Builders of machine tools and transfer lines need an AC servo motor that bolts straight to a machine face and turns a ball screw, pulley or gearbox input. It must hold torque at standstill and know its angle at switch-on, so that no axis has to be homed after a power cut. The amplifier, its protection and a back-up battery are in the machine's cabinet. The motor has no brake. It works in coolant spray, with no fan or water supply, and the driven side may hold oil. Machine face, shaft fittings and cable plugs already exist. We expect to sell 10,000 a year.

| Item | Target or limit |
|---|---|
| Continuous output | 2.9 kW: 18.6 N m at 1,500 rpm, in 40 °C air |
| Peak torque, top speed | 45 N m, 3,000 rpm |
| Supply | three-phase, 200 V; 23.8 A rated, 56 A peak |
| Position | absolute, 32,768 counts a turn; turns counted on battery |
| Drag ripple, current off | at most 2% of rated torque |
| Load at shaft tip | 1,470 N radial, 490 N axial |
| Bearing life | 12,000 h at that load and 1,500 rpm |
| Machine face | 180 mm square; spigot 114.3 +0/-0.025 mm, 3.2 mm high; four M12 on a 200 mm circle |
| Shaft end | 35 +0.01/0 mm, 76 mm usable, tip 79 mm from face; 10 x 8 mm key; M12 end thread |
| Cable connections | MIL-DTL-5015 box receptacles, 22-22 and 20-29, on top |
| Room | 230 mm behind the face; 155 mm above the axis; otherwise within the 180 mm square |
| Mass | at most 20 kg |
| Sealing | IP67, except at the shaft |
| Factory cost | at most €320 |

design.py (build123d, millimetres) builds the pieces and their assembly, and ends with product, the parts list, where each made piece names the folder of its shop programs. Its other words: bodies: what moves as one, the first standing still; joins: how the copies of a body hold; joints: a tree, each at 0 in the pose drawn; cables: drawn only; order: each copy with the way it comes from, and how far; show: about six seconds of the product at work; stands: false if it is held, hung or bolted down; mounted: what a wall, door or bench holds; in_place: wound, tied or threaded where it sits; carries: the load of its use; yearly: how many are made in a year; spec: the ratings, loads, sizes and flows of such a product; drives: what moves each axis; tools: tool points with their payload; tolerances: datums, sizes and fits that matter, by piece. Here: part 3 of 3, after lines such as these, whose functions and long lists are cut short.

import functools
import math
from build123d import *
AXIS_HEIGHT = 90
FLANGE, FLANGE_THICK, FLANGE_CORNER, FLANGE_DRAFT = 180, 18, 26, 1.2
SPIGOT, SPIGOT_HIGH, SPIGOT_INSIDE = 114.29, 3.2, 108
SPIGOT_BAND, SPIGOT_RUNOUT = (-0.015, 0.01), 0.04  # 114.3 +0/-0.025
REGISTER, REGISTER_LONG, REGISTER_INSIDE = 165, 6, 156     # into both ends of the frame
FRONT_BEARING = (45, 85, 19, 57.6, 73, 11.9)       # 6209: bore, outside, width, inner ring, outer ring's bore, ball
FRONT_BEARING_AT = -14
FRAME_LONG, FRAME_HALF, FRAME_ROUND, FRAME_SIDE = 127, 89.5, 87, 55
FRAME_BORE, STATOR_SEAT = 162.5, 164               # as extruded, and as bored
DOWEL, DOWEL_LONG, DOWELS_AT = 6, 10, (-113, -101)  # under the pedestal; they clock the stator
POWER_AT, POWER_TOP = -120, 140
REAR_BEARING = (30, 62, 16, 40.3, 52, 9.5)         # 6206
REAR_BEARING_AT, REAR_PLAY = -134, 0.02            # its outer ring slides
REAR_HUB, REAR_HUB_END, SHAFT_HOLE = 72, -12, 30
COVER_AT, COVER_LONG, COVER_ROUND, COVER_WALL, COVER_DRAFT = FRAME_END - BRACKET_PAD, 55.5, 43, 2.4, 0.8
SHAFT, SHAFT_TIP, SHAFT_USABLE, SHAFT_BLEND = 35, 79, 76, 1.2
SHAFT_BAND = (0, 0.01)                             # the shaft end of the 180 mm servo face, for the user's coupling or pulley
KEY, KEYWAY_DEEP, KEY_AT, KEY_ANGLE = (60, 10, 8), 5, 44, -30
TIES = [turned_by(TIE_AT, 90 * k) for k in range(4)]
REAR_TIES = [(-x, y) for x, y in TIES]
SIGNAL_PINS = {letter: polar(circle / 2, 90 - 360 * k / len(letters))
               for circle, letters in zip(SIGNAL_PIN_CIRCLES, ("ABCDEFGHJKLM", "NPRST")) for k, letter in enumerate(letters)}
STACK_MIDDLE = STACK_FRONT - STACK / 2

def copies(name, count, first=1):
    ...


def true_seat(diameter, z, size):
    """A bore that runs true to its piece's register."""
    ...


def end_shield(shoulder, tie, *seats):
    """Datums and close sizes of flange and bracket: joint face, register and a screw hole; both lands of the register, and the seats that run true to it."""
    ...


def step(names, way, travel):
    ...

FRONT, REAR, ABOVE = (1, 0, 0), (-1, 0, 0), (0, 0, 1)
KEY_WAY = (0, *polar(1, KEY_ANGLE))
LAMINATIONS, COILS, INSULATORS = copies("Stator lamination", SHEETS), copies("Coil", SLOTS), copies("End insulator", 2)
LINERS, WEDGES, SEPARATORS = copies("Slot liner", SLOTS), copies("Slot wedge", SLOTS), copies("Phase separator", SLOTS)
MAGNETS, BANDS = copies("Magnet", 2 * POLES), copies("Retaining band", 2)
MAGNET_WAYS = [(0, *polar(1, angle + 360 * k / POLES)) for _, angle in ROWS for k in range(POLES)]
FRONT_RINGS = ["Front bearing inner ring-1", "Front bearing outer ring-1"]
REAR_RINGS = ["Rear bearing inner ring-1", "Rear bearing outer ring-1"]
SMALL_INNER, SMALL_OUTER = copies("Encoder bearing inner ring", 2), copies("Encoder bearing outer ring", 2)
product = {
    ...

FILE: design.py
    "order": [
        {"group": "stator", "steps": [
            {"put": LAMINATIONS[:1]},
            *[step(sheet, REAR, 5) for sheet in LAMINATIONS[1:]],
            step(LINERS, REAR, 80),
            step("End insulator-1", FRONT, 10),
            step("End insulator-2", REAR, 10),
            *[{"put": [coil], "in_place": "wound"} for coil in COILS],
            step(WEDGES, REAR, 90),
            step(SEPARATORS, REAR, 100),
            {"group": "phase ring", "steps": [{"put": ["Phase ring-1"]}, step("Power socket-1", REAR, 5)]},
            step("@phase ring", REAR, 10)]},
        {"group": "rotor", "steps": [
            {"put": ["Shaft-1"]},
            step("Balance plate-1", REAR, 140),
            step("Rotor core-1", REAR, 140),
            step("Balance plate-2", REAR, 70),
            *[step(magnet, way, 15) for magnet, way in zip(MAGNETS, MAGNET_WAYS)],
            *[{"put": [band], "in_place": "wound"} for band in BANDS],
            step(REAR_RINGS, REAR, 55),
            step("Hub pin-1", KEY_WAY, 15),
            step("Bearing retainer-1", FRONT, 125),
            step(FRONT_RINGS, FRONT, 120),
            step("Circlip-1", FRONT, 100),
            {"group": "flange", "steps": [{"put": ["Front flange-1"]}, step("Frame O-ring-1", REAR, 20)]},
            step("@flange", FRONT, 120),
            step(copies("Sealing washer M5", 4), FRONT, 10),
            step(copies("Retainer screw", 4), FRONT, 40)]},
        {"group": "bracket", "steps": [
            {"put": ["Rear bracket-1"]},
            step("Frame O-ring-2", FRONT, 20),
            step("Cover O-ring-1", REAR, 10),
            step("Bearing O-ring-1", FRONT, 15),
            step("Wave washer-1", FRONT, 25),
            step("Shim-1", FRONT, 25)]},
        {"group": "sensor board", "steps": [{"put": ["Sensor board-1"]}, step("Stack header-1", REAR, 5), step("LED socket-1", FRONT, 5)]},
        {"group": "logic board", "steps": [{"put": ["Logic board-1"]}, step("Stack socket-1", FRONT, 5), step("Harness socket-1", REAR, 5)]},

        {"group": "encoder", "steps": [
            {"put": ["Encoder base-1"]},
            step("Snap ring-1", REAR, 15),
            step([SMALL_INNER[0], SMALL_OUTER[0]], FRONT, 10),
            step([SMALL_INNER[1], SMALL_OUTER[1]], REAR, 15),
            step("Infrared LED-1", REAR, 20),
            step("Disc hub-1", REAR, 30),
            step("Hub wave washer-1", FRONT, 10),
            step("Hub circlip-1", FRONT, 10),
            step("Encoder tether-1", FRONT, 10),
            step(copies("Spring washer M3", 2), FRONT, 5),
            step(copies("Base screw", 2), FRONT, 10),
            # the hub is turned under a camera, and the disc is pushed until its tracks run true within 0.003 mm; then light cures its glue
            step("Code disc-1", REAR, 12),
            step("Turn magnet-1", REAR, 8),
            # the sensor board is shifted on its posts to the strongest signals before the spacers are tightened
            step("@sensor board", REAR, 15),
            step(copies("Board spacer", 3), REAR, 15),
            step("LED plug-1", FRONT, 4),
            step("@logic board", REAR, 10),
            step(copies("Spring washer M3", 3, 3), REAR, 5),
            step(copies("Board screw", 3), REAR, 10)]},
        {"group": "cover", "steps": [
            {"put": ["Encoder cover-1"]},
            step("Signal gasket-1", ABOVE, 10),
            step(["Encoder receptacle-1", "Encoder insert-1", *copies("Encoder pin", len(SIGNAL_PINS))], ABOVE, 25),
            step(copies("Sealing washer M3", 4, 5), ABOVE, 25),
            step(copies("Receptacle screw", 4), ABOVE, 35)]},
        {"put": ["Frame-1"]},
        step(copies("Stator dowel", 2), ABOVE, 12),
        step("@stator", REAR, 120),
        step("Pedestal gasket-1", ABOVE, 12),
        # the power receptacle comes with its leads, earth terminal and plug, threaded through the pedestal; a finger guides the plug from the open rear
        step("Earth terminal-1", ABOVE, 10),
        step("Earth washer-1", ABOVE, 10),
        step("Earth screw-1", ABOVE, 15),
        step("Power plug-1", ABOVE, 40),
        step("Pedestal-1", ABOVE, 15),
        step("Power gasket-1", ABOVE, 10),
        step(["Power receptacle-1", "Power insert-1", *copies("Power pin", 4)], ABOVE, 25),
        step(copies("Sealing washer M3", 4), ABOVE, 25),
        step(copies("Pedestal screw", 4), ABOVE, 65),
        step("@rotor", FRONT, 175),
        step(copies("Spring washer M8", 4), FRONT, 15),
        step(copies("Housing screw", 4), FRONT, 40),
        step("@bracket", REAR, 50),
        step(copies("Spring washer M8", 4, 5), REAR, 10),
        step(copies("Housing screw", 4, 5), REAR, 30),
        step("Oil seal-1", FRONT, 95),
        step("@encoder", REAR, 30),
        step("Spring washer M4-5", REAR, 20),
        step("Hub screw-1", REAR, 35),
        step(copies("Spring washer M3", 2, 6), REAR, 40),
        step(copies("Tether screw", 2), REAR, 45),
        step("Harness plug-1", ABOVE, 15),         # the cover hangs beside it on the harness's loop
        step("@cover", REAR, 50),
        step(copies("Spring washer M4", 4), REAR, 50),
        step(copies("Cover screw", 4), REAR, 20),
        step("Rating plate-1", ABOVE, 10),
        step("Key-1", KEY_WAY, 10),
    ],
    "show": [{"move": {"shaft": 180}, "seconds": 1}, {"move": {"shaft": 90}, "seconds": 0.8},
             {"move": {"shaft": 1440}, "seconds": 2.6, "steady": True}, {"move": {"shaft": 0}, "seconds": 1.8}],
    "carries": [{"on": ["Shaft-1"], "newtons": 1470}],
    "tolerances": {
        "Front flange": end_shield(-FLANGE_THICK, TIES[0], true_seat(FRONT_BEARING[1], FRONT_BEARING_AT - FRONT_BEARING[2] / 2, "H7"),
                                   {"at": [SPIGOT / 2, 0, SPIGOT_HIGH / 2], "size": list(SPIGOT_BAND), "position": SPIGOT_RUNOUT}),
        "Rear bracket": end_shield(0, REAR_TIES[0], true_seat(REAR_BEARING[1] + REAR_PLAY, REAR_HUB_END / 2, "H7")),
        "Frame": {"datums": [[REGISTER / 2 + 2, 0, 0], [REGISTER / 2, 0, -REGISTER_LONG / 2], [0, FRAME_HALF - 3, DOWELS_AT[0] + FLANGE_THICK]],
                  "features": [*[true_seat(REGISTER, z, "H6") for z in (-REGISTER_LONG / 2, REGISTER_LONG / 2 - FRAME_LONG)],
                               true_seat(STATOR_SEAT, STACK_MIDDLE + FLANGE_THICK, "H7")]},
        "Shaft": {"features": [{"at": [-SHAFT / 2, 0, KEY_AT], "size": list(SHAFT_BAND)}]},
    },
    "stands": False,
    "mounted": ["Front flange-1"],
    "spec": {
        "size": [SHAFT_TIP - COVER_AT + COVER_LONG, FLANGE, AXIS_HEIGHT + POWER_TOP], "grams": 17000, "volts": 200, "watts": 2900,
        "ip": 67,                                  # with both plugs on, and apart from the shaft's seal
        "mates": [["Front flange-1", "PCD 200"], ["Shaft-1", "M12"]],
        "loads": [{"joint": "shaft", "newton_metres": 45}, {"on": "Shaft-1", "newtons": 1470, "way": [0, 0, -1], "at": [SHAFT_TIP, 0, AXIS_HEIGHT]},
                  {"on": "Shaft-1", "newtons": 490, "way": [-1, 0, 0], "at": [SHAFT_TIP, 0, AXIS_HEIGHT]}],
    },
}
